Hello,

We sell home appliances online and want a round robot vacuum cleaner under our own brand, 60,000 a year. Our buyers have hard floors, low rugs and often pets. It should sweep, vacuum and wipe in one pass and shine a UV lamp on the floor. It needs a start button and a touch display on top. It may wander without a map, but must not fall down stairs.

The body may be 400 mm across and 105 mm high, bristles aside, and weigh 3.5 kg. We need at least 0.25 m/s, 1.5 hours on a 14.4 V lithium-ion pack at about 20 W average, and room for 0.8 litre (0.2 kg) of dirt. It must clean up to the skirting, cross 5 mm door strips, and sense furniture at a push of 5 N or less. The UV lamp must go out when the robot is lifted, whatever the software does.

It must suit our existing dock, remote and adapter. The dock gives 24 V, 1 A through two sprung contacts 72 mm apart, 50 mm out from the face that the robot's nose meets, working about 10 mm above the floor. The adapter's plug is 5.5 x 2.1 mm. Dock and remote signal in 38 kHz infrared, to be heard from any side.

Each robot travels by courier in its own carton and must survive 0.8 m drops. Wound-up hair causes many returns, so owners must be able to clear it without tools; a screwdriver is fine for the battery. We refurbish returns: scratched top surfaces should be replaceable singly, with no screws in sight. The warranty is two years at four runs a week. IEC 60335-2-2 applies, and UN 38.3 for the pack.

The maker is an appliance plant with a toolroom, presses, machining, plastics and rubber moulding, welding and electronics assembly; castings, extrusions, springs, textiles, glass, painting and plating come from regional suppliers.

Regards,
Product manager, floor care

The designer's answer:

I take 3.0 kg as the robot's mass, so with a full bin it weighs 3.2 × 9.81 = 31 N. If a rug resists with 15% of that, the wheels must push with 4.7 N. The warranty means 4 × 104 × 1.5 = 624 hours of running. And since the robot has no map, it must get out of any corner that it enters.

**Turning in its own outline**

That settles the plan: a circle, with the drive wheels on its diameter. A D-shape would take a wider roller, but at the full 400 mm square, with its axle in the middle, its front corners would swing on a radius of 283 mm and trap it. The parts fit in 360 mm, so I leave the other 40 for gaps between chair legs. The height adds up from the bin: its rim at 69 mm, its bay's roof to 76, the shell's ceiling at 77, the domed top at 88 and the infrared dome at 98 mm.

The battery, with the main board over it, fills the front; the rollers lie between the wheels, and the bin is a drawer at the rear. The rollers sweep only 144 mm, because a gear case and two wheel modules share that width. Two side brushes at x ±110 reach 75 mm, so they cover from 35 to 185 mm off the centre line. That overlaps the rollers and passes the flank by 5 mm.

**Lifting dirt on 20 W**

Suction alone won't do. A 42 mm impeller at 14,000 rpm has a tip speed of 31 m/s; half of 1.2 × 31² is about 0.6 kPa. So rollers do the lifting and air carries the dust. A bristle roller of 40 mm touches the floor, and a soft beater of 30 mm turns against it, 1.8 mm above the floor, for rugs. One 6 W motor drives both. At 9,400 rpm through 8.64:1 the bristles turn at 1,090 rpm; two idlers reverse the beater and a smaller gear makes it 1.5 times as fast.

The fan could sit in the body, but then the bin would need a second air joint behind it. In the bin it blows out of the rear slots and needs just two electrical contacts. The price is that the owner can't rinse the bin under a tap. The wiping cloth sits on a plate that snaps under the bin.

**Keeping grip on a door strip**

With the mop off and the caster on a 5 mm strip, the tail skids, 2.5 mm up and 130 mm behind the axle, touch down. Rigid wheels would then hang 1.2 mm in the air. So each wheel's gear case is an arm that swings down by 26 degrees, or 53.5 × sin 26° = 23 mm. On a level floor the body rests on the gear cases, which fixes the rollers' height. The spring pulls with about 14.5 N, 30 mm from the pivot, which gives 14.5 × 30 / 53.5 = 8 N at the wheel. The arm swings about the motor's own axis, so the leads move by only 5 to 6 mm.

A 2 W motor at 6,000 rpm gives 3.2 mN m. Through 52/10 × 54/10 × 40/15 = 75:1, and counting half for losses, that is 0.12 N m, or 7.1 N at both tyres against the 4.7 N needed. Speed is 80 rpm, or 0.28 m/s. At the 0.45 N m peak the last mesh carries 28 N; 28 / (5.5 × 0.8 × 0.3) is 21 MPa at the tooth root, about half of the 40 MPa at which moist PA6 yields. In a jam the bridges limit the current to 0.64 A, which I estimate at 0.5 N m, or 24 MPa; warm gears and repeated jams are to be tested. Acetal and PA6 gears alternate, except that the brush head's two idlers run acetal on acetal; their wear needs watching.

**Touch, stairs and light**

The bumper slides 4 mm on five pegs, against two light springs and two microswitches. Each spring has a rate of 79,000 × 0.35⁴ / (8 × 5.55³ × 12) = 0.07 N/mm and is squeezed by 14 mm at the stop, so the pair gives 2 N. Four sensor boards along the front look both down and outward. The inner pair sees an edge 21 mm before the caster reaches it, which leaves 75 ms at full speed.

One receiver looks up at a mirrored cone in the dome, where several receivers facing outward would need more room and wiring. The UV lamp's transistor gets its gate signal through both wheel-drop switches in series.

**What 60,000 a year asks of the pieces**

This volume pays for moulds, so nearly every shape is moulded, with 0.6 degrees of draft and walls mostly 2 to 3 mm thick. ABS serves for shells, chassis and bin, since it is stiff and takes paint and chrome. The arm cases are PA6 for toughness; the brush and side cases are acetal, in which gear hubs can run directly. Tyres and beater are TPE moulded over their cores. Contacts and charging plates are stamped brass or bronze, nickel-plated; the roller shafts are square steel bar with a turned journal.

The top is a shell with two separate panels, screwed from below, so that a scratched one can be changed alone. The chromed ring and button are trapped under them by flanges.

Motors, switches, filter, lamp, inverter and the pack are bought. Brushed motors need the simplest drivers, but their life is the risk in the warranty. The pack holds 14.4 × 3.0 = 43.2 Wh. The main board's wheel-drop and lamp plugs are of a smaller series, and the jack has a three-way one, so that they can't be swapped with the motors' two-way plugs.

**Building and opening it**

The chassis takes plates, caster, sensors and lamp, then brush head, side drives, wheel arms, bay roof and main board. The top is built apart and closed with six screws from below. Battery, rollers, side brushes and bin follow. An owner opens the roller guard with two finger clips and draws the bin by its latch. Each side brush has one screw and the battery door two.

**Check against the brief**

- Sweeping, vacuuming and wiping: provided for; how well they clean is to be tested. The start button, touch display and UV lamp are there.
- Size: met, 360 mm across and 98 mm high, against 400 and 105.
- Mass: 3.0 kg is an estimate under the 3.5 kg limit; to be weighed.
- Speed: 0.28 m/s at rated motor speed; to be tested on rugs.
- Run time: 43.2 / 20 = 2.16 hours. With the motors at the currents I allow (the fan's 0.6 A is 7.2 W, under its 8 W rating, and must be measured), and lamp and electronics on, the draw is about 27.5 W and the time 1.57 hours; cells of 2.2 Ah would then last only 1.15. To be tested; at that draw an ageing pack soon uses up the margin. At 20 W it can lose three tenths of its capacity and still last 1.5 hours.
- Bin: met in room. Its section of 16,300 mm² × 54.3 mm, less 64 cm³ of filter, makes 0.82 litre, of which the lid's ribs take less than 0.01; a tub 2 mm lower would hold only 0.79. But that is when filled to the lid, above its mouth; whether dirt above the mouth falls back out is to be tested. Only about 0.2 litre lies below the mouth's lower edge, so the mouth must get a flap.
- Skirting: met in reach alongside a wall, by 5 mm; missed head-on, where the tufts end 7.5 mm behind the nose, so the controller must turn the robot and follow the wall.
- Door strips: to be tested. A 24 mm caster needs a push of 1.4 times its load at 5 mm, so it may carry only 5 N at rated torque; its load has to be worked out. The wheels, under the other 26 N, need 26 × 17.7 / 2 = 230 N mm each, twice the rated torque but half the jam limit.
- Furniture: 2 N plus the switch levers and friction straight on, against 5 N; to be tested there and at the bumper's ends. Missed for an edge 84 to 98 mm above the floor, as under a low sofa: it passes over the bumper and meets the fixed dome, against which the wheels push with 7.1 N at rated torque. The bumper must get two slim fins ahead of the dome, as high as the dome and far enough apart to let infrared through between them.
- Stairs: to be tested, with those 75 ms in mind. Just after a reverse the caster still points forward, and only 7 of the 21 mm remain. After a turn on the spot it points sideways, and 14 remain. So after either the controller holds the robot to a third of full speed, at which 7 mm take 75 ms too, for the first 60 mm forward. With its trail of 7 mm the caster should have swung round by then, which the test must show. No sensor looks down at the rear, so it may reverse only over floor just crossed.
- UV lamp: missed in part. It goes out once either wheel has dropped about 20 mm, but a nose lifted with both wheels down relies on the software. The caster must sink when the nose is lifted, and open a third switch in the series, but not within the first 3 mm, since a full bin may settle the tail on its skids. The wheels' switches must open sooner: lifted by the tail, the robot tips on the caster, 133 mm ahead of the axle, and its rear is 20 × (180 + 133) / 133 = 47 mm up before they do.
- Dock and adapter: met. The plates are 72 mm apart, 49.5 mm behind the nose and 9.6 mm up, and the jack is 5.5 x 2.1.
- Infrared from any side: to be tested, above all from behind. Level beams from there must pass the display ring at 89.2 mm, so the cone starts at 89.3. If it stood 4 mm lower, they would meet only its top 0.6 mm, which sends them down past the receiver's lens.
- Hair without tools: met for the rollers; missed for hair under a side brush, which needs a screwdriver, and on the caster and the wheel axles, which don't pull out by hand. Side brushes and caster must become snap-in parts that do, and the caster's roller must come out of its fork as easily; access to the wheel axles has to be worked out.
- Battery by screwdriver, hidden screws and single top panels: met, though changing a panel means opening the body. Missed for the display window, which is glued to its ring and must be made removable. A scratched rim is part of the top shell, which must then be stripped; the buyer has to say whether that will do.
- Carton drops: to be tested. At 50 g the pack puts 113 N on two door screws. The bin hangs on its latch alone, so the carton's insert, still to be designed, must bear against its rear and keep the shock to 50 g.
- Warranty life and both standards: to be tested; the pack's supplier must provide its UN 38.3 report. Motors whose brushes fail before 624 hours must become brushless.

The model that follows doesn't yet have the lamp's third switch and sooner wheel switches, nor the bumper's fins, the bin's flap or a removable display window, nor side brushes, caster and wheel axles that an owner can clear by hand. The lamp holds up its release, and so do the other changes, which alter moulds.

design.py (build123d, millimetres) builds the pieces and their assembly, and ends with product, the parts list, where each made piece names the folder of its shop programs. Its other words: bodies: what moves as one, the first standing still; joins: how the copies of a body hold; joints: a tree, each at 0 in the pose drawn; stops: copies that meet at the end of a range; couples: gears, screws, belts and cables; followers: pushed along until they touch; rolls: how it runs on the floor; springs: their two ends; cables: drawn only; order: each copy with the way it comes from, and how far; show: about six seconds of the product at work; along: threaded on before the wire is fixed; limbs: a latch, tab or flap that bends as part of its piece; yearly: how many are made in a year; spec: the ratings, loads, sizes and flows of such a product; drives: what moves each axis; tools: tool points with their payload. Part 1 of 4:

FILE: design.py
"""Round robot vacuum cleaner, 360 x 98 mm. The bumper faces +y; the dirt bin with its fan is a drawer at the rear."""

from functools import cache
from math import acos, atan2, cos, degrees, dist, pi, radians, sin, sqrt, tan

from build123d import *


# ---------------------------------------------------------------- body
BODY_R, HEIGHT = 180, 98
FRONT_R = 167.5  # the body behind the bumper
WALL, THIN, DRAFT = 2.5, 2, 0.6
UNDER = 10  # ground clearance
FLOOR = UNDER + WALL
SPLIT = 56  # seam between chassis and top shell
SHOULDER, BEVEL_R = 75, 173  # the rim's bevel
CROWN, CROWN_R = 88, 2500  # height and radius of the domed top
DECK = 79.5  # seat of the panels, and the ledge under the bumper
CEILING = DECK - WALL
STEP_R, STEP_TURN, STEP_END = 143.2, 20, (163.5, 12.3)  # the step behind the bumper sweeps out to the rim
SEAM, PANEL_WALL, RIM_WALL = 0.8, 2.4, 3
RING_R, SHOE_R, NOTCH_HALF, TIP_R = 133, 99, 20.5, 16
DISPLAY, BEZEL_R, WINDOW_R, WINDOW_Z = (0, 35.5), 53.7, 49, 86.2
BUTTON, BUTTON_R, BUTTON_TRAVEL, BUTTON_FLANGE, BUTTON_ROOF = (0, -48.3), 12, 0.65, 84.2, 85.4
RECEIVER, DOME_R, RECESS_R = (0, 116), 9.5, 13
CONE_TIP, CONE_R, SPIGOT_D, SPIGOT_END = 89.3, 4.5, 3, 92.5  # the mirror in the dome, clear above the display ring
TRIM_FLANGE = DECK + 1.8
BUMPER_R, BUMPER_Y, BUMPER_INNER_R, BUMPER_TURN, BUMPER_END = 180.5, -3, 151, 22, (165, 18.5)
BUMPER_RAKE, BLEND = 2, 0.6  # the bumper's ends run back toward the foot; the round on edges along seams
BUMPER_FOOT, BUMPER_TRAVEL = 12, 4
SIGHT_Z, SIGHT_H = 26, 10  # infrared slots in the bumper
SIGHTS = [(-171, -128), (-122, -4), (4, 122), (128, 171)]

# ---------------------------------------------------------------- inside, all
SIDES = (-1, 1)
PILOT, CLEAR, PILOT_S, CLEAR_S, GRIP = 2.3, 3.2, 1.8, 2.5, 7.5  # holes for 2.9 and 2.2 thread-forming screws


def polar(r, angle, centre=(0, 0)):
    return centre[0] + r * cos(radians(angle)), centre[1] + r * sin(radians(angle))


def both(*points):
    """The points on the left and on the right."""
    return [(side * x, y) for side in SIDES for x, y in points]


def meet(a, ra, b, rb):
    """The point at ra from a and rb from b, to the right of the line from a to b."""
    d = dist(a, b)
    return polar(ra, degrees(atan2(b[1] - a[1], b[0] - a[0]) - acos((ra**2 + d**2 - rb**2) / (2 * ra * d))), a)


def centres(a, b):
    return a[0] * (a[1] + b[1]) / 2


TOWERS = both((62, 126.5), (158, -48), (138, -90))
RING_SCREWS = both((62, 98), (112, -22), (28, -113))
SHOE_SCREWS = both((72, 35), (50, -55))
DISPLAY_SCREWS = both((38, 35.5)) + [(0, 73), (0, -66.5)]
PCB, DISPLAY_Z, MAIN_Z = 1.6, 74, 50
LCD, LCD_ROWS, TOUCH_KEYS = (0, 44), 19.5, both((9, 5), (27, 5))
PEGS, PEG_D = [polar(155, a) for a in (24, 55, 90, 125, 156)], 6
STRIP_TOP = CEILING - 0.2
RETURN_X, RETURN_Y, RETURN_LENGTH, RETURN_Z = 40, 98, 18, 78.2  # the bumper's springs
STRIKER_X, STRIKER_Y, STRIKE_AT, SWITCH_SEAT = 108, 84, 12, CEILING - 2.5  # the strikers meet the bump levers 12 from their hinges
SUNK = 0.5  # counterbore under the heads of the short screws

# gears as (module, teeth, profile shift)
PINION, FIRST, SECOND, SIDE_WHEEL = (0.5, 10, 0.35), (0.5, 52, -0.35), (0.5, 54, -0.35), (0.5, 58, -0.35)
SECOND_PINION, AXLE_WHEEL, IDLER, BRISTLE_WHEEL, BEATER_WHEEL = (0.8, 15, 0), (0.8, 40, 0), (0.8, 26, 0), (0.8, 24, 0), (0.8, 16, 0)
LAYER_1, LAYER_2, LAYER_3 = (3, 6.5), (7.2, 10.7), (11.3, 16.8)  # above the motor's face
CASE_DEPTH, SIDE_DEPTH, CASE_WALL, BRUSH_WALL, PIN_D = 18, 12, 2.1, 1.6, 2
PIN_LENGTH, SIDE_PIN_LENGTH = 17.8, 11.8  # the gears' pins are needle rollers to DIN 5402-3, which end short of the covers' blind holes
# motors as (can diameter, can length, boss diameter, pitch and thread of the fixing holes, shaft length and diameter)
WHEEL_MOTOR, BRUSH_MOTOR = (24.4, 30.8, 6.4, 17, 3, 8, 2), (27.7, 37.8, 10, 16, 2.5, 11.5, 2.3)
SIDE_MOTOR, FAN_MOTOR = (24.4, 18.5, 6.4, 17, 2, 8, 2), (27.7, 32.6, 10, 16, 2.5, 12, 2.3)

# wheel modules
WHEEL_R, WHEEL_W, WHEEL_X, ARM_X, ARM_DROP = 34, 18, 125, 102, 26
FIRST_AT = centres(PINION, FIRST)
SECOND_AT = FIRST_AT + centres(PINION, SECOND)
ARM = SECOND_AT + centres(SECOND_PINION, AXLE_WHEEL)
ARM_HULL = [((0, 0), 16), ((ARM, 0), 20)]
ARM_SCREWS = [(23.5, 17.4), (23.5, -17.4), (ARM + 20, 0)]
SLEEVE_D, TRUNNION_D, AXLE_HEX = 29, 12, 7
HORN_R, HORN_W, HORN_T, SPRING_LENGTH = 30, 8, 2.4, 66
FIN_AT, FIN_H, DROP_X = 9.6, 10, 117.5  # the fin ahead of the horn works the wheel-drop switch in the last 8 degrees of the drop
HOOD_ROOF, HOOD_SCREWS = 58.5, [(131, 59.5), (153.5, 20), (135, -45.3)]
CASTER, TRAIL, CASTER_R, CASTER_ROOF, SOCKET_TOP, FORK_Z = (0, 140), 7, 12, 35, 46, 26
SKID_X, SKID_Y, SKID_W, SKID_Z = 91, -130, 10, 2.5  # the tail settles on two skids when the mop is off

# brush head: places as (y, z), and in the gear case as (-y, z)
BRISTLE, BEATER, BRISTLE_R, BEATER_R, SWEEP = (-16, 20), (19, 16.8), 20, 15, 144
TUNNEL_LEFT, TUNNEL_RIGHT, OUTLET_Y, SILL, OUTLET_TOP = -76, 78, -41, 28, 47
SILL_FACE = OUTLET_Y + 2.2
BRISTLE_AT, BEATER_AT = (-BRISTLE[0], BRISTLE[1]), (-BEATER[0], BEATER[1])
IDLER_1 = polar(centres(BRISTLE_WHEEL, IDLER), 130, BRISTLE_AT)
IDLER_2 = meet(IDLER_1, centres(IDLER, IDLER), BEATER_AT, centres(IDLER, BEATER_WHEEL))
BRUSH_SECOND = polar(centres(IDLER, SECOND_PINION), 102, IDLER_1)
BRUSH_MOTOR_AT = polar(centres(PINION, SECOND), 180, BRUSH_SECOND)
GUARD_LOW = UNDER - WALL  # guard and gear case end flush
BRUSH_HULL = [(BRISTLE_AT, BRISTLE[1] - GUARD_LOW), (BRUSH_SECOND, 17), (BRUSH_MOTOR_AT, 15), (IDLER_2, 14.1), (BEATER_AT, BEATER[1] - GUARD_LOW)]
BRUSH_BOLTS, BRUSH_SCREW = [(17.6, 52.5), (-33.6, 32)], (-3, 15)
SQUARE, SHAFT_LEFT, SHAFT_SHOULDER, SHAFT_RIGHT, JOURNAL_D, BUSH_D, BUSH_END = 5, -81, 79, 87, 3, 9, 89
HOUSING_SCREWS, EAR_TURNS, HOUSING_SEAT = both((60, 43)) + [(85, 1.5)], (-90, -90, 180), FLOOR + 8
GUARD_FRONT, GUARD_LIP, SCRAPER_Y, TOE_X, TOE_W, CLIP_X, CLIP_W, CLIP_SEAT = 41, UNDER - 0.5, -40, 86, 4, 89, 12, FLOOR + 3

# side brushes
SIDE_HUB, SIDE_TURN, SIDE_REACH, SIDE_HEX = (110, 95), -8, 75, 6  # the tufts sweep 5 past the flank
SIDE_AT = FIRST_AT + centres(PINION, SIDE_WHEEL)
SIDE_HULL, SIDE_EARS = [((0, 0), 14), ((SIDE_AT, 0), 17.7)], [(17, 21.5), (17, -21.5)]
SIDE_FACE = FLOOR + 0.2 + SIDE_DEPTH + THIN
TUFT_ROOT, TUFT_SLOPE, TUFT_D, TUFT_DEPTH, HUB_ARM, HUB_TOP = (12, 7.2), 6, 2.5, 10, 22, 9.6

# bin of 0.8 litres
BAY_HALF, BAY_TOP, BIN_HALF, BIN_FRONT, BIN_BOTTOM, BIN_RIM = 116, 71.5, 115.4, -42.6, FLOOR + 0.2, 69
LEAD_IN, NOSE_RISE = (3, 6), 2.5  # chamfers that lead the bin into its bay
PARTITION_Y, FAN_X, FAN_Z, BIN_TOWERS, ROOF_SCREWS = -122, 27.5, 39.6, both((48, -150)), both((121, -91))
SCROLL_BACK, SCROLL_EARS, IMPELLER_R = 13.7, [(28, -14), (28, 14), (-28, -14)], 21
MOP_CUT, MOP_R, MOP_HALF, CLOTH, RAMP, RAMP_FOOT = (0, -215), 131, 78, 3, 25, 1
HOOK_X, HOOK_Y, HOOK_W = 54, -135, 14  # off the line of the pegs, so that the mop fits one way only
LATCH_ROOT, LATCH_CATCH, LATCH_BEND, THUMB_Z, BIN_TRAVEL = -135, -161, 3.9, 52, 150
LID_AXIS, LID_PIN, LID_GAP, DUCT_X, CATCH_LENGTH, CATCH_BEND = (-102, BIN_RIM - 2.1), 4, 0.3, 105.6, 12, 5
LID_SWING, TAIL_LENGTH, TAIL_DEPTH, TAIL_T = 90, 16, 7, 2.4  # a tail at each end of the open lid meets a rib of the tub
CONTACTS, CONTACT_Y, CONTACT_Z, CONTACT_TOP = (101.5, 108.5), -31.5, 34, BIN_RIM - 0.75
KEY_X, KEY_W, KEY_L, KEY_H = sum(CONTACTS) / 2, 1.7, 7, 1.5  # a key between the bay contacts keeps them apart, and from turning on their screws

# electrics
BATTERY_Y, BATTERY_ROOF, BATTERY_LEAD = 77, 33, (45.5, 62)
DOOR_SCREWS, MAIN_SCREWS, INVERTER_SCREWS, INVERTER_Z = both((46, BATTERY_Y)), both((49, 52), (49, 108)), [(-40, 64), (0, 64)], 40
SENSOR_ANGLES, SENSOR_R, SENSOR_Z, SENSOR_SCREWS = (26, 76, 104, 154), 154, 29, both((13.5, 3))  # the inner pair lies 21 ahead of the caster
SENSOR_SEAT, SENSOR_WIRES_Y = SIGHT_Z - 3.4, -4.3
CLIFF_EYES, CLIFF_Z, WELL_D = both((2.75, 5)), 19.3, 7  # emitter and receiver, and the height of their bases
WALL_EYES, WALL_BEND = both((8, -0.3)), 2.2
LAMP, LAMP_Z, LAMP_SCREWS, LAMP_SEAT = (-76.8, 62), 16, [(0, 12.5), (0, -12.5)], 14.8
CHARGE_PLATES, PLATE_TAB = both((36, 128)), 10.5
PANEL_X, PANEL_Z, ROCKER_Y, JACK_Y = 170, 27, -10.5, -29
PLUG_H, PLUG_PITCH, POWER_PITCH, POWER_REACH, POWER_Z = 9.8, 2.5, 3.96, 16, 5
# plugs of the main board as (x, y, turn, ways)
PLUGS = {"brush": (-30, 49, 0, 2), "lamp": (-19, 49, 0, 2), "display": (0, 49, 0, 8), "fan": (19, 49, 0, 2), "jack": (59.5, 49, 0, 3), "dock": (0, 115, 0, 2),
         **{f"{name} {what}": (side * x, y, turn, ways) for side, name in zip(SIDES, ("left", "right")) for what, x, y, turn, ways in
            (("wheel", 75, 66, 90, 6), ("drop", 75, 81, 90, 2), ("side brush", 75, 90.5, 90, 2), ("outer sensor", 75, 102.5, 90, 4), ("inner sensor", 34, 115, 0, 4))}}
SMALL_PLUGS, SMALL_PLUG_H, SMALL_PITCH = ("left drop", "right drop", "lamp"), 8, 2  # a smaller series, which the motors' plugs beside them don't fit
POWER_PLUGS = {"battery": (34, 54.5, 3), "switch": (70.5, 54.5, 2)}  # entered from the rear
POWER_PINS = {name: [(x + (k - (ways - 1) / 2) * POWER_PITCH, y) for k in range(ways)] for name, (x, y, ways) in POWER_PLUGS.items()}
RIBBON_PLUG, BUMP_PLUGS = (0, 14), both((21, 68))
RIBBON = ["GND", "SDA", "SCL", "IR", "BUTTON", "BUMP_R", "BUMP_L", "+3V3"]
# strips: thickness, inside radius, and the corners of the middle line
BAY_CONTACT = (0.4, 1.3, [(3, 0.2), (-4, 0.2), (-10.64, 25), (-8.4, 29)])  # as it sits; free, its leg leans 5 degrees further toward the bin, and so presses with 1 N
BIN_CONTACT, BARB_DOWN = (0.4, 0.4, [(1.2, -16), (1.2, 0), (-1.3, 0), (-1.3, -7)]), 13.5
CHARGE_PLATE = (0.4, 0.4, [(PLATE_TAB - 3, 2.7), (PLATE_TAB, 2.7), (PLATE_TAB, -0.2), (-PLATE_TAB, -0.2), (-PLATE_TAB, 2.7), (3 - PLATE_TAB, 2.7)])
REFLECTOR = (0.4, 0.6, [(15.5, 0.2), (8.5, 0.2), (5, 5.6), (-5, 5.6), (-8.5, 0.2), (-15.5, 0.2)])


# ================================================================ sketches
def outline(*points):
    """A face through corners (x, y) or (x, y, fillet radius); [x, y] is a point on an arc between its neighbours."""
    edges = []
    for k, a in enumerate(points):
        b, c = points[(k + 1) % len(points)], points[(k + 2) % len(points)]
        if isinstance(b, list):
            edges.append(Edge.make_three_point_arc(a[:2], tuple(b), c[:2]))
        elif not isinstance(a, list):
            edges.append(Edge.make_line(a[:2], b[:2]))
    face = Face(Wire(edges))
    for p in (p for p in points if len(p) == 3):
        face = face.fillet_2d(p[2], face.vertices().sort_by_distance((*p[:2], 0))[:1])
    return Sketch([face if face.normal_at().Z > 0 else -face])


def rect(x0, x1, y0, y1, r=0):
    with BuildSketch() as sketch:
        with Locations(((x0 + x1) / 2, (y0 + y1) / 2)):
            RectangleRounded(abs(x1 - x0), abs(y1 - y0), r) if r else Rectangle(abs(x1 - x0), abs(y1 - y0))
    return sketch.sketch


def discs(d, *points):
    with BuildSketch() as sketch:
        with Locations(*(points or [(0, 0)])):
            Circle(d / 2)
    return sketch.sketch


def slot(a, b, width):
    with BuildSketch() as sketch:
        SlotCenterPoint(((a[0] + b[0]) / 2, (a[1] + b[1]) / 2), b, width)
    return sketch.sketch


def hexagon(flats):
    with BuildSketch() as sketch:
        RegularPolygon(flats / 2, 6, major_radius=False)
    return sketch.sketch


def spokes(shape, count, start=0):
    return [Rot(0, 0, start + 360 * k / count) * shape for k in range(count)]


def paired(shape):
    """The sketch and its mirror image on the left."""
    return [shape, Sketch([-f if f.normal_at().Z < 0 else f for f in shape.mirror(Plane.YZ).faces()])]


def hull(circles, inset=0):
    """A belt round circles (centre, radius), given anticlockwise."""
    normals = [degrees(atan2(b[1] - a[1], b[0] - a[0]) - acos((ra - rb) / dist(a, b))) for (a, ra), (b, rb) in zip(circles, circles[1:] + circles[:1])]
    points = []
    for k, (centre, r) in enumerate(circles):
        start, sweep = normals[k - 1], (normals[k] - normals[k - 1]) % 360
        points += [polar(r - inset, start, centre), list(polar(r - inset, start + sweep / 2, centre)), polar(r - inset, start + sweep, centre)]
    return outline(*points)


@cache
def teeth(gear):
    """A spur gear of 20 degrees, with a tooth on +x."""
    m, z, shift = gear
    pitch, involute = m * z / 2, lambda a: tan(a) - a
    base, root, tip = pitch * cos(radians(20)), pitch - m * (1.25 - shift), pitch + m * (1 + shift * (0.55 if shift > 0 else 1))
    half = lambda r: degrees((pi / 2 + 2 * shift * tan(radians(20)) - 0.08) / z + involute(radians(20)) - involute(acos(min(1, base / r))))
    foot = max(root, base)
    flank, points = (foot + tip) / 2, []
    for a in (360 * k / z for k in range(z)):
        rise = lambda way: [polar(root, a + way * half(foot))] * (base - root > 0.1) + [
            polar(foot if base - root > 0.1 else root, a + way * half(foot)), list(polar(flank, a + way * half(flank))), polar(tip, a + way * half(tip))]
        points += rise(-1) + rise(1)[::-1]
    return outline(*points)


def bent(strip):
    """The edge view of a bent strip."""
    t, r, points = strip
    sides = []
    for way in (1, -1):
        side = []
        for k, p in enumerate(points):
            a, b = points[max(k - 1, 0)], points[min(k + 1, len(points) - 1)]
            before, after = atan2(p[1] - a[1], p[0] - a[0]), atan2(b[1] - p[1], b[0] - p[0])
            before, after = after if a == p else before, before if b == p else after
            turn = (after - before + pi) % (2 * pi) - pi
            corner = polar(way * t / 2 / cos(turn / 2), degrees(before + turn / 2) + 90, p)
            side.append((*corner, r if turn * way > 0 else r + t) if turn else corner)
        sides += side[::way]
    return outline(*sides)


def swept_out(r, centre_y, turn, end):
    """From the right end to the left: an arc round the front that curves outward at both ends."""
    start = polar(r, turn, (0, centre_y))
    chord = degrees(atan2(end[1] - start[1], end[0] - start[0]))
    half = (chord - (turn - 90)) / 2
    middle = polar(dist(start, end) / 2 / cos(radians(half)), chord - half, start)
    return [end, list(middle), start, [0, centre_y + r], (-start[0], start[1]), [-middle[0], middle[1]], (-end[0], end[1])]


def horseshoe(grow):
    """The seam between the two top panels, moved outward by grow."""
    r, half, tip = SHOE_R + grow, NOTCH_HALF - grow, TIP_R + grow
    centre = (NOTCH_HALF + TIP_R, -sqrt((SHOE_R - TIP_R) ** 2 - (NOTCH_HALF + TIP_R) ** 2))
    x, y = polar(r, degrees(atan2(centre[1], centre[0])))
    low = polar(tip, -120, centre)
    return outline((half, BUTTON[1]), (half, centre[1]), list(low), (x, y), [0, r], (-x, y), [-low[0], low[1]], (-half, centre[1]), (-half, BUTTON[1]), [0, BUTTON[1] + half])


# ================================================================ features
def prism(shapes, z0, z1, slope=DRAFT):
    """Sketches drawn at z0 and extruded to z1, narrowing by the draft angle."""
    solids = []
    for face in (f for s in (shapes if isinstance(shapes, list) else [shapes]) for f in s.faces()):
        solid = Solid.extrude(Pos(0, 0, z0) * face, (0, 0, z1 - z0))
        sides = [f for f in solid.faces() if abs(f.normal_at().Z) < 0.01]
        solids.append(solid.draft(sides, Plane((0, 0, z0), z_dir=(0, 0, z1 - z0)), slope) if slope else solid)
    return solids


def block(shape, z0, z1, slope=DRAFT):
    return prism(shape, z0, z1, slope)[0]


def pad(shapes, z0, z1, slope=DRAFT):
    add(prism(shapes, z0, z1, slope))


def pocket(shapes, z0, z1, slope=DRAFT):
    add(prism(shapes, z0, z1, slope), mode=Mode.SUBTRACT)


def bore(d, points, z0, z1, lead=0):
    """Straight holes from z0 to z1, with a lead-in chamfer at z0."""
    r, way = d / 2, 1 if z1 > z0 else -1
    mouth = [(r + lead, z0), (r, z0 + way * lead)] if lead else [(r, z0)]
    hole = turned((0, z0), *mouth, (r, z1), (0, z1))
    add([Pos(*p) * hole for p in points], mode=Mode.SUBTRACT)


def pilot(d, points, z0, z1):
    """Holes for thread-forming screws: straight where the thread grips, with draft beyond."""
    grip = z0 + max(-GRIP, min(GRIP, z1 - z0))
    bore(d, points, z0, grip, 0.3)
    if abs(z1 - grip) > 0.1:
        pocket(discs(d, *points), grip, z1)


def turned(*points):
    """A profile (r, z) revolved about z."""
    return Solid.revolve(Plane.XZ * outline(*points).face(), 360, Axis.Z)


def across(shape, x0, x1):
    """A sketch (y, z) extruded along x."""
    return Solid.extrude(Plane.YZ.offset(x0) * shape.face(), (x1 - x0, 0, 0))


def crown(r, below=0):
    return CROWN - CROWN_R + sqrt((CROWN_R - below) ** 2 - r**2)


def crown_arc(r0, r1, below=0):
    return [(r0, crown(r0, below)), [(r0 + r1) / 2, crown((r0 + r1) / 2, below)], (r1, crown(r1, below))]


def under_crown(below=0):
    return Pos(0, 0, CROWN - CROWN_R) * Rot(0, 90, 0) * Solid.make_sphere(CROWN_R - below)


def towers(points, z0, z1, outer, inner):
    """Hollow posts, open below, for screws that bear under their tops."""
    pad(discs(outer, *points), z0 + 1, z1)
    pocket(discs(inner, *points), z0, z1 - WALL)


def snap_hook(length, thick, width, barb, rise=0):
    """A hook that stands on z = 0 with its barb toward +x; rise slopes the catching face, so that it lets go under a pull."""
    lean, tip = (length + 1) * tan(radians(DRAFT)), length + rise + 0.3 + 2.5 * barb
    side = outline((-lean - thick, -1), (-lean, -1), (0, length), (barb, length + rise), (barb, length + rise + 0.3), (-0.1, tip), (-0.8 * thick, tip))
    return Plane.XZ * block(side, -width, width, 0) & block(rect(-5, 5, -width / 2, width / 2), -1, tip + 1)


def hook_window(length, thick, width, barb, rise=0):
    """The mould reaches through the plate under a hook to form the catching face of its barb."""
    return block(rect(-(length + THIN) * tan(radians(DRAFT)), barb + 1.2, -width / 2 - 0.5, width / 2 + 0.5), -THIN, length + rise)


def at(x, y, z, x_dir=(1, 0, 0), z_dir=(0, 0, 1)):
    return Plane((x, y, z), x_dir, z_dir).location


def spot(frame, x, y, z=0):
    return tuple((frame * Pos(x, y, z)).position)


# ================================================================ where the modules stand
FLIP = Rot(180, 0, 0)
ARMS = [at(side * ARM_X, ARM, WHEEL_R, (0, -1, 0), (side, 0, 0)) for side in SIDES]
WHEELS = [arm * Pos(ARM, 0, WHEEL_X - ARM_X) for arm in ARMS]
BRUSH_BOX = at(TUNNEL_LEFT, 0, 0, (0, -1, 0), (-1, 0, 0))
SIDE_BOXES = [at(side * SIDE_HUB[0], SIDE_HUB[1], SIDE_FACE, (side * cos(radians(SIDE_TURN)), sin(radians(SIDE_TURN)), 0), (0, 0, -1)) * Pos(-SIDE_AT, 0) for side in SIDES]
SENSORS = [Rot(0, 0, a - 90) * Pos(0, SENSOR_R, 0) for a in SENSOR_ANGLES]
FAN = Pos(0, PARTITION_Y, BIN_BOTTOM + THIN) * Rot(-DRAFT, 0, 0) * at(0, 0, FAN_Z - BIN_BOTTOM - THIN, (1, 0, 0), (0, -1, 0))
FAN_AXIS = FAN * Pos(FAN_X, 0)
# microswitches: lever length, its free and pressed angles, its hinge and the fixing holes
LEVER, LEVER_FREE, LEVER_HOME, LEVER_AT, SWITCH_H, SWITCH_HOLES = 16, 20, 3, (-5, 1), 5.8, both((3.25, -5))
DROP_SEAT = HOOD_ROOF + 1
FIN_HOME = ARM + FIN_AT / cos(radians(ARM_DROP)) - (DROP_SEAT + SWITCH_H / 2 + 2 - WHEEL_R) * tan(radians(ARM_DROP))  # at the lever's upper edge, with the wheel hanging
DROP_SWITCHES = [at(side * DROP_X, FIN_HOME - polar(LEVER, LEVER_HOME, LEVER_AT)[1] - 0.4, DROP_SEAT + SWITCH_H / 2, (-side, 0, 0), (0, 0, -side)) for side in SIDES]
BUMP_SWITCHES = [at(side * (STRIKER_X - STRIKE_AT - LEVER_AT[0]), STRIKER_Y - LEVER_AT[1] - STRIKE_AT * tan(radians(LEVER_FREE)) - 0.6, SWITCH_SEAT - SWITCH_H / 2, (side, 0, 0), (0, 0, side))
                 for side in SIDES]


def plan(frames, points):
    return [spot(frame, *p)[:2] for frame in frames for p in points]


# ================================================================ the top
def raised_plan(inset=0):
    y = STEP_END[1]
    face = outline((-200, -200), (200, -200), (200, y), *swept_out(STEP_R, 0, STEP_TURN, STEP_END), (-200, y)).face()
    return Face(face.outer_wire().offset_2d(-inset, kind=Kind.INTERSECTION)) if inset else face


def bay_plan(grow=0):
    """The bin's bay, flared at its mouth."""
    half = BAY_HALF + grow
    right = [(half + 2, -230), (half + 2, -137), (half, -131), (half, BIN_FRONT)]
    return outline(*right, *[(-x, y) for x, y in right[::-1]])


def bay_lintel():
    chamfered = turned((0, SPLIT), (270, SPLIT), (270, BAY_TOP + 1.8), (BODY_R, BAY_TOP + 1.8), (BODY_R - 2.6, BAY_TOP), (0, BAY_TOP))
    return chamfered & block(bay_plan(0.7), SPLIT, DECK)


def step_edges(shell):
    """The curves in which the step behind the bumper, or the bumper's inner edge, meets the domed top."""
    return [e for e in shell.edges().filter_by(GeomType.BSPLINE) if e.bounding_box().min.Z > crown(BEVEL_R) + 0.3]


def make_top_shell():
    seat = RING_R + SEAM / 2
    with BuildPart() as room:
        add(turned((seat + WALL - 0.1, SPLIT), (BODY_R - RIM_WALL, SPLIT), (BODY_R - RIM_WALL - 0.3, SHOULDER - 1), *crown_arc(BEVEL_R - 1.4, seat + WALL + 0.2, RIM_WALL)))
        add(block(raised_plan(WALL - 0.25), SPLIT, CROWN), mode=Mode.INTERSECT)
        add(turned((0, SPLIT), (FRONT_R - WALL, SPLIT), (FRONT_R - WALL - 0.3, 73), (161.3, CEILING), (0, CEILING)))
        pocket(discs(6, *TOWERS), SPLIT, CROWN, -DRAFT)
        pocket([Rot(0, 0, -a) * rect(seat, BODY_R, -0.6, 0.6) for a in range(7, 180, 11) if abs(a - 90) > 8], BAY_TOP + 5, CROWN, -DRAFT)  # ribs
        keeper = rect(-14, 14, LATCH_CATCH - 1.8, LATCH_CATCH - 0.2) + [rect(x - 0.8, x + 0.8, -BODY_R, LATCH_CATCH - 1) for x in (-6, 0, 6)]
        pocket(keeper, BAY_TOP, CROWN, -DRAFT)  # the bin's barb catches ahead of it, and slides out along its ribs
    with BuildPart() as shell:
        rim, middle, inner = crown_arc(BEVEL_R, seat)
        add(turned((seat - 0.1, SPLIT), (BODY_R, SPLIT), (BODY_R - 0.3, SHOULDER, 1.5), (*rim, 2), middle, (*inner, 0.5), (seat - 0.1, DECK)))
        add(block(raised_plan(-0.25), SPLIT, CROWN), mode=Mode.INTERSECT)
        fillet(step_edges(shell), BLEND)
        add(turned((0, SPLIT), (FRONT_R, SPLIT), (FRONT_R - 0.3, 74), (162.5, DECK), (0, DECK)))
        add([room.part, bay_lintel()], mode=Mode.SUBTRACT)
        pilot(PILOT, TOWERS, SPLIT, DECK + 1.5)
        pad(discs(5, *DISPLAY_SCREWS), DECK - 1, DECK + 3)
        ribs = [(discs(2 * r + 1.5) - discs(2 * r - 1.5)) & rect(-200, 200, -200, y) - rect(-32, 32, -200, 200) for r, y in ((65, -20), (88, 55), (107, 70), (125, 70))]
        pad(ribs, DECK - 1, DECK + 2.8)  # under the panels
        pad(discs(5, *DISPLAY_SCREWS), CEILING + 1, DISPLAY_Z + PCB, 0)
        pad(discs(2 * BUTTON_R + 4, BUTTON) - discs(2 * BUTTON_R + 0.6, BUTTON), DECK - 1, BUTTON_FLANGE - 1.8 - BUTTON_TRAVEL)  # takes a hard push off the board
        for end in (SWITCH_SEAT, DECK + 2.5):
            pad(discs(4.6, *plan(BUMP_SWITCHES, SWITCH_HOLES)), CEILING + 1, end)
        tails = [Pos(*plug) * rect(-4, 4, -4, 3, 1) for plug in BUMP_PLUGS]  # room for solder joints
        windows = [rect(-33, 33, -1, 66, 3) + tails, discs(15, RECEIVER), discs(4.5, BUTTON), discs(PILOT_S, *DISPLAY_SCREWS, *plan(BUMP_SWITCHES, SWITCH_HOLES)), discs(CLEAR_S, *RING_SCREWS, *SHOE_SCREWS)]
        for x, y in PEGS:  # the front slots are wider, so that either end of the bumper can go in alone
            half = PEG_D / 2 + 0.25 + (y - PEGS[0][1]) * BUMPER_TRAVEL / (2 * PEGS[0][0])
            windows += [rect(x - half, x + half, y - BUMPER_TRAVEL - PEG_D / 2, y + PEG_D / 2, PEG_D / 2 - 0.1)]
        windows += paired(rect(RETURN_X - 5.2, RETURN_X + 5.2, RETURN_Y, RETURN_Y + RETURN_LENGTH + 4) - rect(RETURN_X - 2.1, RETURN_X + 2.1, RETURN_Y - 1, RETURN_Y + 3))
        pocket(windows, DISPLAY_Z, DECK + 3, 0)
        bore(4.8, RING_SCREWS + SHOE_SCREWS, CEILING, CEILING + SUNK)
    return shell.part


def seam_edges(panel):
    """The edges between a panel's domed face and its sides."""
    sides = {e for f in panel.faces().filter_by(lambda f: abs(f.normal_at().Z) < 0.5) for e in f.edges()}
    return [e for e in sides if e.bounding_box().min.Z > crown(RING_R) - 0.3]


def make_ring_panel():
    edge = RING_R - SEAM / 2
    with BuildPart() as room:
        pad(discs(2 * edge - 3.2), DECK, CROWN)
        pocket(horseshoe(SEAM / 2 + 1.6), DECK, CROWN, -DRAFT)
        add(under_crown(PANEL_WALL), mode=Mode.INTERSECT)
        pocket(discs(5, *RING_SCREWS), DECK, CROWN, -DRAFT)
        pocket(discs(2 * BUTTON_R + 4.6, BUTTON), BUTTON_FLANGE, CROWN, -DRAFT)
        pocket(discs(2 * RECESS_R + 1.6, RECEIVER), TRIM_FLANGE, CROWN, -DRAFT)
    with BuildPart() as panel:
        pad(discs(2 * edge), DECK, CROWN)
        pocket(horseshoe(SEAM / 2), DECK, CROWN, -DRAFT)
        pocket(discs(2 * BUTTON_R + 0.7, BUTTON), DECK, CROWN, -DRAFT)
        pocket(discs(2 * RECESS_R - 0.6, RECEIVER), TRIM_FLANGE + 1.8, CROWN, -8)
        add(under_crown(), mode=Mode.INTERSECT)
        fillet(seam_edges(panel.part), BLEND)
        add(room.part, mode=Mode.SUBTRACT)
        bore(2 * DOME_R + 0.4, [RECEIVER], DECK, CROWN)
        pilot(PILOT_S, RING_SCREWS, DECK, DECK + 4.8)
    return panel.part


def make_horseshoe_panel():
    with BuildPart() as room:
        pad(horseshoe(-SEAM / 2 - 1.6), DECK, CROWN)
        pocket(discs(2 * BEZEL_R + 4, DISPLAY), TRIM_FLANGE, CROWN, -DRAFT)
        add(under_crown(PANEL_WALL), mode=Mode.INTERSECT)
        pocket(discs(5, *SHOE_SCREWS), DECK, CROWN, -DRAFT)
    with BuildPart() as panel:
        pad(horseshoe(-SEAM / 2), DECK, CROWN)
        pocket(discs(2 * BEZEL_R + 0.6, DISPLAY), DECK, CROWN, -DRAFT)
        add(under_crown(), mode=Mode.INTERSECT)
        fillet(seam_edges(panel.part), BLEND)
        add(room.part, mode=Mode.SUBTRACT)
        pilot(PILOT_S, SHOE_SCREWS, DECK, DECK + 5.4)
    return panel.part


def make_bright_ring():
    r, inner = BEZEL_R, WINDOW_R + 0.25
    with BuildPart() as ring:
        add(turned((r - 1.8, DECK), (r + 3, DECK), (r + 3, TRIM_FLANGE), (r + 0.1, TRIM_FLANGE), (r, 87.8), [(r + inner) / 2, 89.2], (inner + 0.05, 88.2), (inner, WINDOW_Z), (45.5, WINDOW_Z),
                   (45.5, WINDOW_Z - 1.7), (r - 3.2, WINDOW_Z - 1.7), (r - 3.1, 87), (r - 1.9, 87)))
    return ring.part


def make_display_window():
    with BuildPart() as window:
        pad(discs(2 * WINDOW_R), 0, THIN, 2)
    return window.part


def make_button():
    r, low = BUTTON_R, BUTTON_FLANGE - 1.4
    with BuildPart() as button:
        add(turned((0, CEILING + 0.4), (1.9, CEILING + 0.4), (2, BUTTON_ROOF), (r - 1.7, BUTTON_ROOF), (r - 1.6, low), (r + 2, low), (r + 2, BUTTON_FLANGE), (r + 0.05, BUTTON_FLANGE),
                   (r, CROWN, 0.6), [r / 2, CROWN - 0.6], (1, CROWN - 0.8), (0, CROWN - 0.8)))
    return button.part


def make_receiver_dome():
    r, z, spigot = DOME_R, HEIGHT - DOME_R, SPIGOT_D / 2
    root = (spigot + 0.04, z + sqrt((r - 1.7) ** 2 - (spigot + 0.04) ** 2))
    with BuildPart() as dome:
        add(turned((r - 1.6, DECK), (r + 2.5, DECK), (r + 2.5, TRIM_FLANGE), (r + 0.08, TRIM_FLANGE), (r, z), list(polar(r, 45, (0, z))), (0, HEIGHT),
                   (0, SPIGOT_END), (spigot, SPIGOT_END), root, list(polar(r - 1.7, 45, (0, z))), (r - 1.7, z)))
    return dome.part


def make_receiver_cone():
    # a mirror of 45 degrees that turns beams from all round down onto the receiver
    rim = CONE_TIP + CONE_R
    with BuildPart() as cone:
        add(turned((0, CONE_TIP), (CONE_R, rim), (CONE_R, rim + 0.8), (0, rim + 0.8)))
        bore(SPIGOT_D + 0.15, [(0, 0)], rim + 0.8, SPIGOT_END, 0.3)
    return cone.part


# ================================================================ bumper
def bumper_plan():
    x, y = BUMPER_END[0] - 0.8, BUMPER_END[1]
    foot = y + 0.7 - (DECK + 2.5 - BUMPER_FOOT) * tan(radians(BUMPER_RAKE))
    raked = across(outline((foot, BUMPER_FOOT), (200, BUMPER_FOOT), (200, CROWN), (foot + (CROWN - BUMPER_FOOT) * tan(radians(BUMPER_RAKE)), CROWN)), -200, 200)
    front = outline((x + 4, 10), (200, 10), (200, 200), (-200, 200), (-200, 10), (-x - 4, 10), *swept_out(BUMPER_INNER_R - 0.7, BUMPER_Y, BUMPER_TURN, (x, y))[::-1])
    return raked & block(front, BUMPER_FOOT, CROWN)


def bumper_inside(z):
    return BUMPER_R - RIM_WALL - (z - BUMPER_FOOT) / 100


def sight_slots():
    """The windows through which the rim sensors look; a slide forms them from the front."""
    slots = prism([rect(x0, x1, SIGHT_Z - SIGHT_H / 2, SIGHT_Z + SIGHT_H / 2, 2) for x0, x1 in SIGHTS], -30, -230, -DRAFT)
    inside = block(discs(2 * bumper_inside(SIGHT_Z) - 3, (0, BUMPER_Y)), 0, 60, 0)
    return [Plane.XZ * s - inside for s in slots]


def make_bumper():
    with BuildPart() as bumper:
        rim, middle, inner = crown_arc(BEVEL_R + 0.3, 140)
        add(Pos(0, BUMPER_Y) * turned((bumper_inside(BUMPER_FOOT), BUMPER_FOOT), (BUMPER_R, BUMPER_FOOT), (BUMPER_R - 0.6, SHOULDER, 1.5), (*rim, 2), middle, inner,
                                      *crown_arc(140, BEVEL_R - 1, 2.2), (bumper_inside(74), 74)))
        add(bumper_plan(), mode=Mode.INTERSECT)
        fillet(step_edges(bumper), BLEND)
        pad([Pos(*peg) * rect(-6, 6, -0.7, 0.7) for peg in PEGS], DECK + 2, DECK + 0.2)  # skids that ride on the ledge
        pad(discs(PEG_D, *PEGS), DECK + 2, STRIP_TOP, 0)
        pilot(PILOT_S, PEGS, STRIP_TOP, STRIP_TOP + 4.8)
        add(sight_slots(), mode=Mode.SUBTRACT)
    return bumper.part


def window_plan():
    return block(rect(-190, 190, 36, 200), SIGHT_Z - 10, SIGHT_Z + 12)


def window_core():
    """What lies behind the window, up to the middle of its wall."""
    r = bumper_inside(SIGHT_Z) - 1
    return block(discs(2 * r, (0, BUMPER_Y)), SIGHT_Z - 10, SIGHT_Z + 10, 0)


def make_bumper_window():
    low, high = SIGHT_Z - 10, SIGHT_Z + 10
    with BuildPart() as window:
        add(Pos(0, BUMPER_Y) * turned((bumper_inside(low) - THIN, low), (bumper_inside(low), low), (bumper_inside(high), high), (bumper_inside(high) - THIN - 0.4, high)))
        add(window_plan(), mode=Mode.INTERSECT)
    return window.part


def make_bumper_strip():
    """Screwed to the bumper's pegs under the ledge; its tongues take the springs and strike the switches."""
    seat = RETURN_Y + RETURN_LENGTH
    with BuildPart() as strip:
        arc = outline(polar(150.5, 20), polar(159.5, 20), [0, 159.5], polar(159.5, 160), polar(150.5, 160), [0, 150.5])
        tongues = paired(rect(RETURN_X - 4, RETURN_X + 4, seat, 150)) + paired(rect(STRIKER_X - 7, STRIKER_X, STRIKER_Y, 114))
        pad(arc + tongues, STRIP_TOP - WALL, STRIP_TOP, 0)
        pad(paired(rect(STRIKER_X - 7, STRIKER_X, STRIKER_Y, STRIKER_Y + 2.2)), STRIP_TOP - WALL, SWITCH_SEAT - 5.2)
        pad(paired(rect(RETURN_X - 4, RETURN_X + 4, seat, seat + 2.5) + rect(RETURN_X - 2.1, RETURN_X + 2.1, seat - 3, seat + 1)), STRIP_TOP, DECK, 0)
        bore(CLEAR_S, PEGS, STRIP_TOP - WALL, STRIP_TOP)
        bore(4.8, PEGS, STRIP_TOP - WALL, STRIP_TOP - WALL + SUNK)
    return strip.part


# ================================================================ chassis
def well_plan(grow=0):
    x0, x1, x2, g = ARM_X - 0.3, ARM_X + CASE_DEPTH + THIN + 0.3, WHEEL_X + WHEEL_W + 2.5, grow
    return outline((x0 - g, -25 - g), (x1 - g, -25 - g), (x1 - g, -37 - g), (x2 + g, -37 - g), (x2 + g, 42.5 + g), (x1 + g, 42.5 + g), (x1 + g, 71.5 + g), (x0 - g, 71.5 + g))


def saddles(side):
    return [across(discs(SLEEVE_D + 0.3, (ARM, WHEEL_R)), side * (ARM_X - 4), side * (ARM_X + 1)), across(discs(TRUNNION_D + 0.3, (ARM, WHEEL_R)), side * (ARM_X + 19), side * (ARM_X + 25))]


def bay_room():
    return block(bay_plan(), FLOOR, 110, -DRAFT)


def rim_notches():
    """The wall sensors look through these; the pillar between each pair keeps the window's reflection from the receiver."""
    return [place * block(rect(x - 3.2, x + 3.2, 9.6, 20), UNDER, SIGHT_Z + 4) for place in SENSORS for x, _ in WALL_EYES]


def skids(inset):
    """Two blisters in the floor, ramped at both ends, moved inward by inset."""
    top, low, ahead, behind = UNDER + inset, SKID_Z + inset, SKID_Y + 2 - inset / 4, SKID_Y - 2 + inset / 3
    side = outline((ahead + (top - low) / tan(radians(RAMP)), top), (behind - 1.2 * (top - low), top), (behind, low, 6 - inset), (ahead, low, 6 - inset))
    half = SKID_W / 2 - inset
    return [across(side, -BAY_HALF, BAY_HALF) & b for b in prism(paired(rect(SKID_X - half, SKID_X + half, -160, -100)), top, 0)]


def switch_recess():
    return block(rect(PANEL_X, 195, -37, 1, 2), UNDER, 40)


def switch_seats():
    """Seats for a KCD1 rocker (opening 19.2 x 12.9) and an M8 panel jack 5.5 x 2.1; a slide forms them from the side."""
    return [across(rect(ROCKER_Y - 10.8, ROCKER_Y + 10.8, PANEL_Z - 8, PANEL_Z + 8), PANEL_X, 230), across(discs(11, (JACK_Y, PANEL_Z)), PANEL_X, 230),
            across(rect(ROCKER_Y - 9.6, ROCKER_Y + 9.6, PANEL_Z - 6.45, PANEL_Z + 6.45), PANEL_X - 3.5, PANEL_X + 1), across(discs(8.2, (JACK_Y, PANEL_Z)), PANEL_X - 3.5, PANEL_X + 1)]


def pan(inset):
    """The chassis' outer shape, moved inward by inset."""
    z, r, f = UNDER + inset, BODY_R - inset * RIM_WALL / WALL, FRONT_R - inset
    rear = turned((0, z), (r - 8 + 0.6 * inset, z), (r - 0.4, z + 7.6 - 0.6 * inset), (r, SPLIT), (0, SPLIT)) & block(rect(-200, 200, -200, STEP_END[1] - inset), SPLIT, 0)
    return rear + turned((0, z), (f - 3 + 0.6 * inset, z), (f - 0.5, z + 2.5 - 0.6 * inset), (f, SPLIT), (0, SPLIT))

def make_chassis():
    hoods, ears, seats = both(*HOOD_SCREWS), plan(SIDE_BOXES, SIDE_EARS), plan(SENSORS, SENSOR_SCREWS)
    lamp, contacts = plan([Pos(*LAMP)], LAMP_SCREWS), [(x, CONTACT_Y) for x in CONTACTS]
    root = FLOOR - 0.5
    with BuildPart() as walls:  # what runs into the rim
        pad(paired(rect(BAY_HALF - 3, BAY_HALF + 2.8, -145, BIN_FRONT + 2.4)), root, BAY_TOP)
        ribs = [r for y in (-58, -68, -78, -102, -112) for r in paired(rect(BAY_HALF + 1, 190, y - 0.9, y + 0.9))]
        pad(ribs + [rect(-190, -147, y - 0.9, y + 0.9) for y in (-30, -15, 0)], root, WHEEL_R - 0.5)
        pad(rect(PANEL_X - WALL, 190, -39.5, 3.5, 3), root, 42.5)
        add(turned((0, root), (172.5, root), (BODY_R - 1.5, 18.4), (BODY_R - 1.5, SPLIT), (BODY_R - 3, SPLIT), (BODY_R - 3.3, BAY_TOP), (0, BAY_TOP)), mode=Mode.INTERSECT)
    with BuildPart() as chassis:
        add([pan(0), *skids(0)])
        add(pan(WALL), mode=Mode.SUBTRACT)
        add(walls.part)
        add([bay_room(), switch_recess(), *switch_seats(), *rim_notches(), *skids(WALL)], mode=Mode.SUBTRACT)
        sill = rect(-BAY_HALF + 2, BAY_HALF - 2, OUTLET_Y - 0.2, SILL_FACE) + paired(rect(99, 102, BIN_FRONT, OUTLET_Y))  # with two stops for the bin
        # wheel wells, battery bay, caster well and the sill behind the rollers
        add(prism(paired(well_plan(WALL)), root, WHEEL_R) + prism(rect(-54.5, 54.5, BATTERY_Y - 38, BATTERY_Y + 38, 4), root, BATTERY_ROOF + WALL)
            + prism(discs(45.6, CASTER), root, CASTER_ROOF + WALL) + prism(sill, root, SILL))
        add(prism(paired(well_plan()), FLOOR, WHEEL_R, -DRAFT) + prism(paired(well_plan() - rect(90, 160, 50, 80)), UNDER, FLOOR, 0) + saddles(-1) + saddles(1)
            + prism(rect(-52, 52, BATTERY_Y - 35.5, BATTERY_Y + 35.5, 2), UNDER, BATTERY_ROOF) + prism(discs(41, CASTER), UNDER, CASTER_ROOF), mode=Mode.SUBTRACT)
        # posts and ribs
        towers(TOWERS, UNDER, SPLIT, 12.4, 8)
        add(prism(discs(9.6, *TOWERS) - discs(6.3, *TOWERS), SPLIT - 1, SPLIT + 1.5) + prism(discs(8.6, *ROOF_SCREWS), root, BAY_TOP)
            + prism(discs(6.5, *hoods), root, WHEEL_R) + prism(discs(6.3, *ears), root, SIDE_FACE - THIN) + prism(discs(5.2, *seats), root, SENSOR_SEAT)
            + prism(discs(5.4, *contacts), root, CONTACT_Z) + prism(discs(5, *lamp), root, LAMP_SEAT) + prism(discs(6.3, *HOUSING_SCREWS), root, HOUSING_SEAT)
            + prism(discs(6.3, *MAIN_SCREWS), BATTERY_ROOF + 1, MAIN_Z) + prism(discs(5.2, *INVERTER_SCREWS), BATTERY_ROOF + 1, INVERTER_Z)
            + prism(discs(9, CASTER), CASTER_ROOF + 1, SOCKET_TOP) + prism(discs(6.4, *DOOR_SCREWS), BATTERY_ROOF + 1, FLOOR + 2)
            + prism([r for y in (-26, 26) for r in paired(rect(37.4, 53, BATTERY_Y + y - 0.8, BATTERY_Y + y + 0.8))], BATTERY_ROOF + 1, FLOOR + 3)
            + prism(rect(-0.8, 0.8, BATTERY_Y + 36.5, CASTER[1] - 21.5), root, FLOOR + 8))
        pad(rect(*CONTACTS, CONTACT_Y - 1.9, CONTACT_Y + 1.9) + rect(KEY_X - 1.2, KEY_X + 1.2, CONTACT_Y - 4, CONTACT_Y + 5), root, CONTACT_Z)  # ties the contacts' posts to the wheel well
        pad(Pos(KEY_X, CONTACT_Y) * rect(-KEY_W / 2, KEY_W / 2, -KEY_L / 2, KEY_L / 2), CONTACT_Z, CONTACT_Z + KEY_H)
        # openings in the floor
        hubs, tabs = both(SIDE_HUB), [(x, y + way * PLATE_TAB) for x, y in CHARGE_PLATES for way in (-1, 1)]
        brushes = rect(TUNNEL_LEFT + 2, TUNNEL_RIGHT, OUTLET_Y + 2.6, 36) + rect(TUNNEL_LEFT - 22.6, TUNNEL_LEFT + 3, -31, 30)
        brushes += [rect(TUNNEL_RIGHT - 1, 95.5, y - 5.2, y + 5.2) for y, _ in (BRISTLE, BEATER)]
        clips = paired(rect(CLIP_X - CLIP_W / 2 - 0.6, CLIP_X + CLIP_W / 2 + 0.6, -56, -29.4, 2))  # with room for a finger behind each
        toes = paired(rect(TOE_X - TOE_W / 2 - 0.2, TOE_X + TOE_W / 2 + 0.2, GUARD_FRONT - 6, GUARD_FRONT + 0.2))
        mop = discs(2 * MOP_R + 4, MOP_CUT) & rect(-MOP_HALF - 2, MOP_HALF + 2, -200, 0)
        pocket([brushes + clips, *toes, mop, discs(13.3, *hubs), Pos(*LAMP) * rect(-13, 13, -5, 5, 1),
                *[Pos(*p) * rect(-3.3, 3.3, -0.7, 0.7) for p in tabs], *[place * slot(*CLIFF_EYES, WELL_D + 0.3) for place in SENSORS]], UNDER, FLOOR, 0)
        pocket(paired(rect(CLIP_X - CLIP_W / 2 - 0.6, CLIP_X + CLIP_W / 2 + 0.6, OUTLET_Y - 1, SILL_FACE + 1)), CLIP_SEAT, SILL + 1, -DRAFT)  # the guard's clips catch on the sill
        pocket(Pos(*LAMP) * rect(-18.5, 18.5, -7.5, 7.5), FLOOR - 1, FLOOR, 0)
        pocket(discs(4.6, *ROOF_SCREWS), UNDER, BAY_TOP - 10)
        bore(CLEAR, TOWERS, SPLIT - 3, SPLIT)
        pilot(PILOT, ROOF_SCREWS, BAY_TOP, BAY_TOP - 11)
        pilot(PILOT, hoods, WHEEL_R, FLOOR)
        pilot(PILOT, ears, SIDE_FACE - THIN, FLOOR)
        pilot(PILOT, HOUSING_SCREWS, HOUSING_SEAT, FLOOR)
        pilot(PILOT, MAIN_SCREWS, MAIN_Z, BATTERY_ROOF + WALL)
        pilot(PILOT, DOOR_SCREWS, FLOOR + 2, BATTERY_ROOF)
        pilot(PILOT_S, seats, SENSOR_SEAT, FLOOR + 2.6)
        pilot(PILOT_S, contacts, CONTACT_Z, FLOOR + 2)
        pilot(PILOT_S, INVERTER_SCREWS, INVERTER_Z, BATTERY_ROOF + 1.3)
        bore(PILOT_S, lamp, UNDER, LAMP_SEAT)
        bore(4.2, [CASTER], CASTER_ROOF, SOCKET_TOP, 0.5)
        pocket(Pos(*BATTERY_LEAD) * rect(-3.1, 3.1, -5.3, 5.3), BATTERY_ROOF, BATTERY_ROOF + WALL, 0)  # panel opening of a three-way Micro-Fit plug
    return chassis.part


def make_bay_roof():
    y, cells = -102, [Pos(56.2 * (k - 1.5), -102) for k in range(4)]
    with BuildPart() as roof:
        pad((rect(-BAY_HALF - 9, BAY_HALF + 9, y - 28, y + 28, 4) & discs(2 * BEVEL_R + 1)) + paired(rect(13, BAY_HALF + 2, y, BIN_FRONT - 2, 4)), 0, THIN, 0)
        pad(rect(-113, 113, y - 26, y + 26) - [cell * rect(-27.4, 27.4, -24.6, 24.6) for cell in cells], THIN, 4.6, 0)
        pad([cell * Rot(0, 0, a) * rect(-37.4, 37.4, -0.6, 0.6) for cell in cells for a in (-42, 42)], THIN, 3.6, 0)
        bore(CLEAR, ROOF_SCREWS, 0, THIN)
    return roof.part


def make_battery_door():
    points = [(x, 0) for x, _ in DOOR_SCREWS]
    with BuildPart() as door:
        pad(rect(-51.7, 51.7, -35.2, 35.2, 1.8), 0, THIN, 1)
        pad(discs(10, *points), 1, 4.5)
        bore(6.4, points, 0, WALL)
        bore(CLEAR, points, 0, 4.5)
    return door.part


def make_battery_pad():
    with BuildPart() as foam:
        pad(rect(-30, 30, -25, 25, 3), 0, 3, 0)
    return foam.part


def make_sensor_holder():
    """Black, and open at all four lenses: two wells look down and two channels forward, so that no light passes from emitter to receiver."""
    wells, bed, front = slot(*CLIFF_EYES, WELL_D), SIGHT_Z - 2, CLIFF_EYES[0][1] + WELL_D / 2
    walls = [rect(x - 3.4, x + 3.4, -4.6, front) for x, _ in WALL_EYES]
    with BuildPart() as holder:
        pad(rect(-6, 6, -4, 3), SENSOR_SEAT, bed)
        pad(wells + walls + discs(5, *SENSOR_SCREWS), SENSOR_SEAT, SENSOR_Z)
        pad(wells, SENSOR_SEAT, UNDER + 0.3)
        pocket([rect(x - 2.1, x + 2.1, -3.4, front + 1) for x, _ in WALL_EYES], SENSOR_Z, bed)
        pocket(discs(4.2, *CLIFF_EYES), SENSOR_Z, CLIFF_Z - 1.2)
        pocket(discs(3.2, *CLIFF_EYES), CLIFF_Z - 1.2, UNDER, -DRAFT)
        bore(CLEAR_S, SENSOR_SCREWS, SENSOR_SEAT, SENSOR_Z)
    return holder.part


# ================================================================ gears and their cases
def dish(r0, r1, layer, web=2.3):
    """Cores a wheel out from both sides."""
    ring, depth = discs(2 * r1) - discs(2 * r0), (layer[1] - layer[0] - web) / 2
    pocket(ring, layer[0], layer[0] + depth, 2)
    pocket(ring, layer[1], layer[1] - depth, 2)


def make_first_gear():
    with BuildPart() as gear:
        pad(teeth(FIRST), *LAYER_1, 0)
        pad(teeth(PINION), LAYER_1[1], LAYER_2[1] + 0.3, 0)
        dish(3.6, 10.5, LAYER_1, 1.9)
        bore(PIN_D + 0.15, [(0, 0)], LAYER_1[0], LAYER_2[1] + 0.3, 0.3)
    return gear.part


def make_second_gear():
    top = LAYER_3[1] + 0.2
    with BuildPart() as gear:
        pad(teeth(SECOND), *LAYER_2, 0)
        pad(teeth(SECOND_PINION), LAYER_2[1], top, 0)
        pad(discs(4.2), LAYER_2[0], LAYER_1[0])
        pocket(discs(7.4) - discs(4.4), top, LAYER_2[0] + 2.5)
        pocket(discs(22) - discs(9), LAYER_2[0], LAYER_2[0] + 1.5, 2)
        bore(PIN_D + 0.15, [(0, 0)], LAYER_1[0], top, 0.3)
    return gear.part


def make_axle_gear():
    face = WHEEL_X - ARM_X
    with BuildPart() as gear:
        pad(teeth(AXLE_WHEEL), *LAYER_3, 0)
        dish(5, 12.8, LAYER_3)
        pad(discs(7), LAYER_3[0], 6, 0)
        pad(discs(9), LAYER_3[1], face, 0)
        pad(hexagon(AXLE_HEX), face, face + 7)
        pilot(PILOT, [(0, 0)], face + 7, face - 0.5)
        pocket(discs(3.6), 6, face - 2)
    return gear.part


def make_idler():
    with BuildPart() as gear:
        pad(teeth(IDLER), *LAYER_3, 0)
        dish(3, 7.4, LAYER_3)
        pad(discs(4.2), LAYER_3[0], LAYER_1[0])
        bore(PIN_D + 0.15, [(0, 0)], LAYER_1[0], LAYER_3[1], 0.3)
    return gear.part


def make_roller_gear(wheel):
    """Its hub runs in the case and takes the square end of a roller."""
    socket, half = TUNNEL_LEFT - SHAFT_LEFT + 0.2, SQUARE / 2 + 0.12
    with BuildPart() as gear:
        pad(teeth(wheel), *LAYER_3, 0)
        pad(discs(10), LAYER_3[0], 0.2)
        pad(discs(8), LAYER_3[1], CASE_DEPTH + THIN - 0.1, 0)
        if wheel == BRISTLE_WHEEL:
            dish(5.2, 7.1, LAYER_3)
        pocket(rect(-half, half, -half, half), socket, 0, -DRAFT)
        pocket(discs(5.2), CASE_DEPTH + THIN, socket + 1.8)
    return gear.part


def make_side_gear():
    foot = SIDE_FACE - HUB_TOP
    with BuildPart() as gear:
        pad(teeth(SIDE_WHEEL), *LAYER_2, 0)
        dish(5.5, 12, LAYER_2, 1.9)
        pad(discs(3.5), LAYER_2[0], 3, 0)
        pad(discs(8.1), LAYER_2[1], foot)
        pad(hexagon(SIDE_HEX), foot, foot + 3, 0)
        pilot(PILOT_S, [(0, 0)], foot + 3, LAYER_2[0] + 1)
    return gear.part


def case_body(belt, depth, wall=CASE_WALL):
    """Floor and wall of a gear case; the motor bears on z = 0."""
    pad(hull(belt), 0, depth)
    pocket(hull(belt, wall), THIN, depth, -DRAFT)


def case_holes(motor, place, pins):
    """The motor's pilot and screw holes, and seats for the gears' pins."""
    pad(discs(5, *pins), 1, LAYER_1[0] - 0.2, 0)
    bore(PIN_D - 0.03, pins, LAYER_1[0] - 0.2, 1, 0.2)
    bore(motor[2] + 0.1, [place], 0, THIN, 0.3)
    bore(motor[4] + 0.2, motor_holes(motor, place), 0, THIN)


def cover_body(belt, depth, lugs, pins, wall=CASE_WALL):
    """A plate with a lip that enters the case; pins as (place, height of the boss's face)."""
    pad(hull(belt) + lugs if lugs else hull(belt), depth, depth + THIN, 0)
    lip = hull(belt, wall + 0.05) - hull(belt, wall + 1.1)
    pad(lip - [Face(f.outer_wire().offset_2d(0.3)) for f in lugs.faces()] if lugs else lip, depth, depth - 0.9, 0)
    for place, z in pins:
        pad(discs(5, place), depth + 1, z)
        bore(PIN_D + 0.05, [place], z, depth + 1, 0.2)


def motor_holes(motor, place=(0, 0)):
    return [(place[0], place[1] + way * motor[3] / 2) for way in (-1, 1)]


def make_arm_case(side):
    """The gear case is the suspension arm: it swings on the sleeve round the motor."""
    up = -side
    with BuildPart() as case:
        case_body(ARM_HULL, CASE_DEPTH)
        pad(discs(5.4, *ARM_SCREWS), 0, CASE_DEPTH)
        web = outline((-FIN_AT - 1, up * 11), (9, up * 13), (HORN_W / 2, up * 21), (0, up * (HORN_R - 1)), (-FIN_AT - 1, up * (HORN_R - 1)))
        pad(slot((0, up * 18.5), (0, up * HORN_R), HORN_W) + web - hull(ARM_HULL, 1), 0, HORN_T, 0)
        pad(rect(-FIN_AT - HORN_T, -FIN_AT, up * 5, up * HORN_R) - hull(ARM_HULL, 1), 0, FIN_H)
        pad(discs(SLEEVE_D) - discs(WHEEL_MOTOR[0] + 0.5), 0, -6)
        pad(discs(11.5, (ARM, 0)), 1, LAYER_3[0] - 0.2)
        pocket(discs(7.3, (ARM, 0)), LAYER_3[0] - 0.2, THIN)
        case_holes(WHEEL_MOTOR, (0, 0), [(FIRST_AT, 0), (SECOND_AT, 0)])
        pilot(PILOT_S, ARM_SCREWS, CASE_DEPTH, THIN)
        bore(2.5, [(1, up * HORN_R)], 0, HORN_T)  # the spring's eye
    return case.part


def make_arm_cover():
    top = CASE_DEPTH + THIN
    with BuildPart() as cover:
        cover_body(ARM_HULL, CASE_DEPTH, discs(5.4, *ARM_SCREWS), [((FIRST_AT, 0), LAYER_2[1] + 0.5), ((SECOND_AT, 0), LAYER_3[1] + 0.4)])
        pad(discs(TRUNNION_D) - discs(TRUNNION_D - 4), top, top + 4.5)
        pad(discs(13.5, (ARM, 0)), top - 1, top + 2.6)
        pad(discs(13.5, (ARM, 0)), top - 1, LAYER_3[1] + 0.3)
        pocket(discs(9.2, (ARM, 0)), LAYER_3[1] + 0.3, top + 3, -DRAFT)
        bore(CLEAR_S, ARM_SCREWS, CASE_DEPTH, top)
    return cover.part


HORN_BACK = ARM - HORN_W / 2 / cos(radians(ARM_DROP)) - (HOOD_ROOF - WHEEL_R) * tan(radians(ARM_DROP))
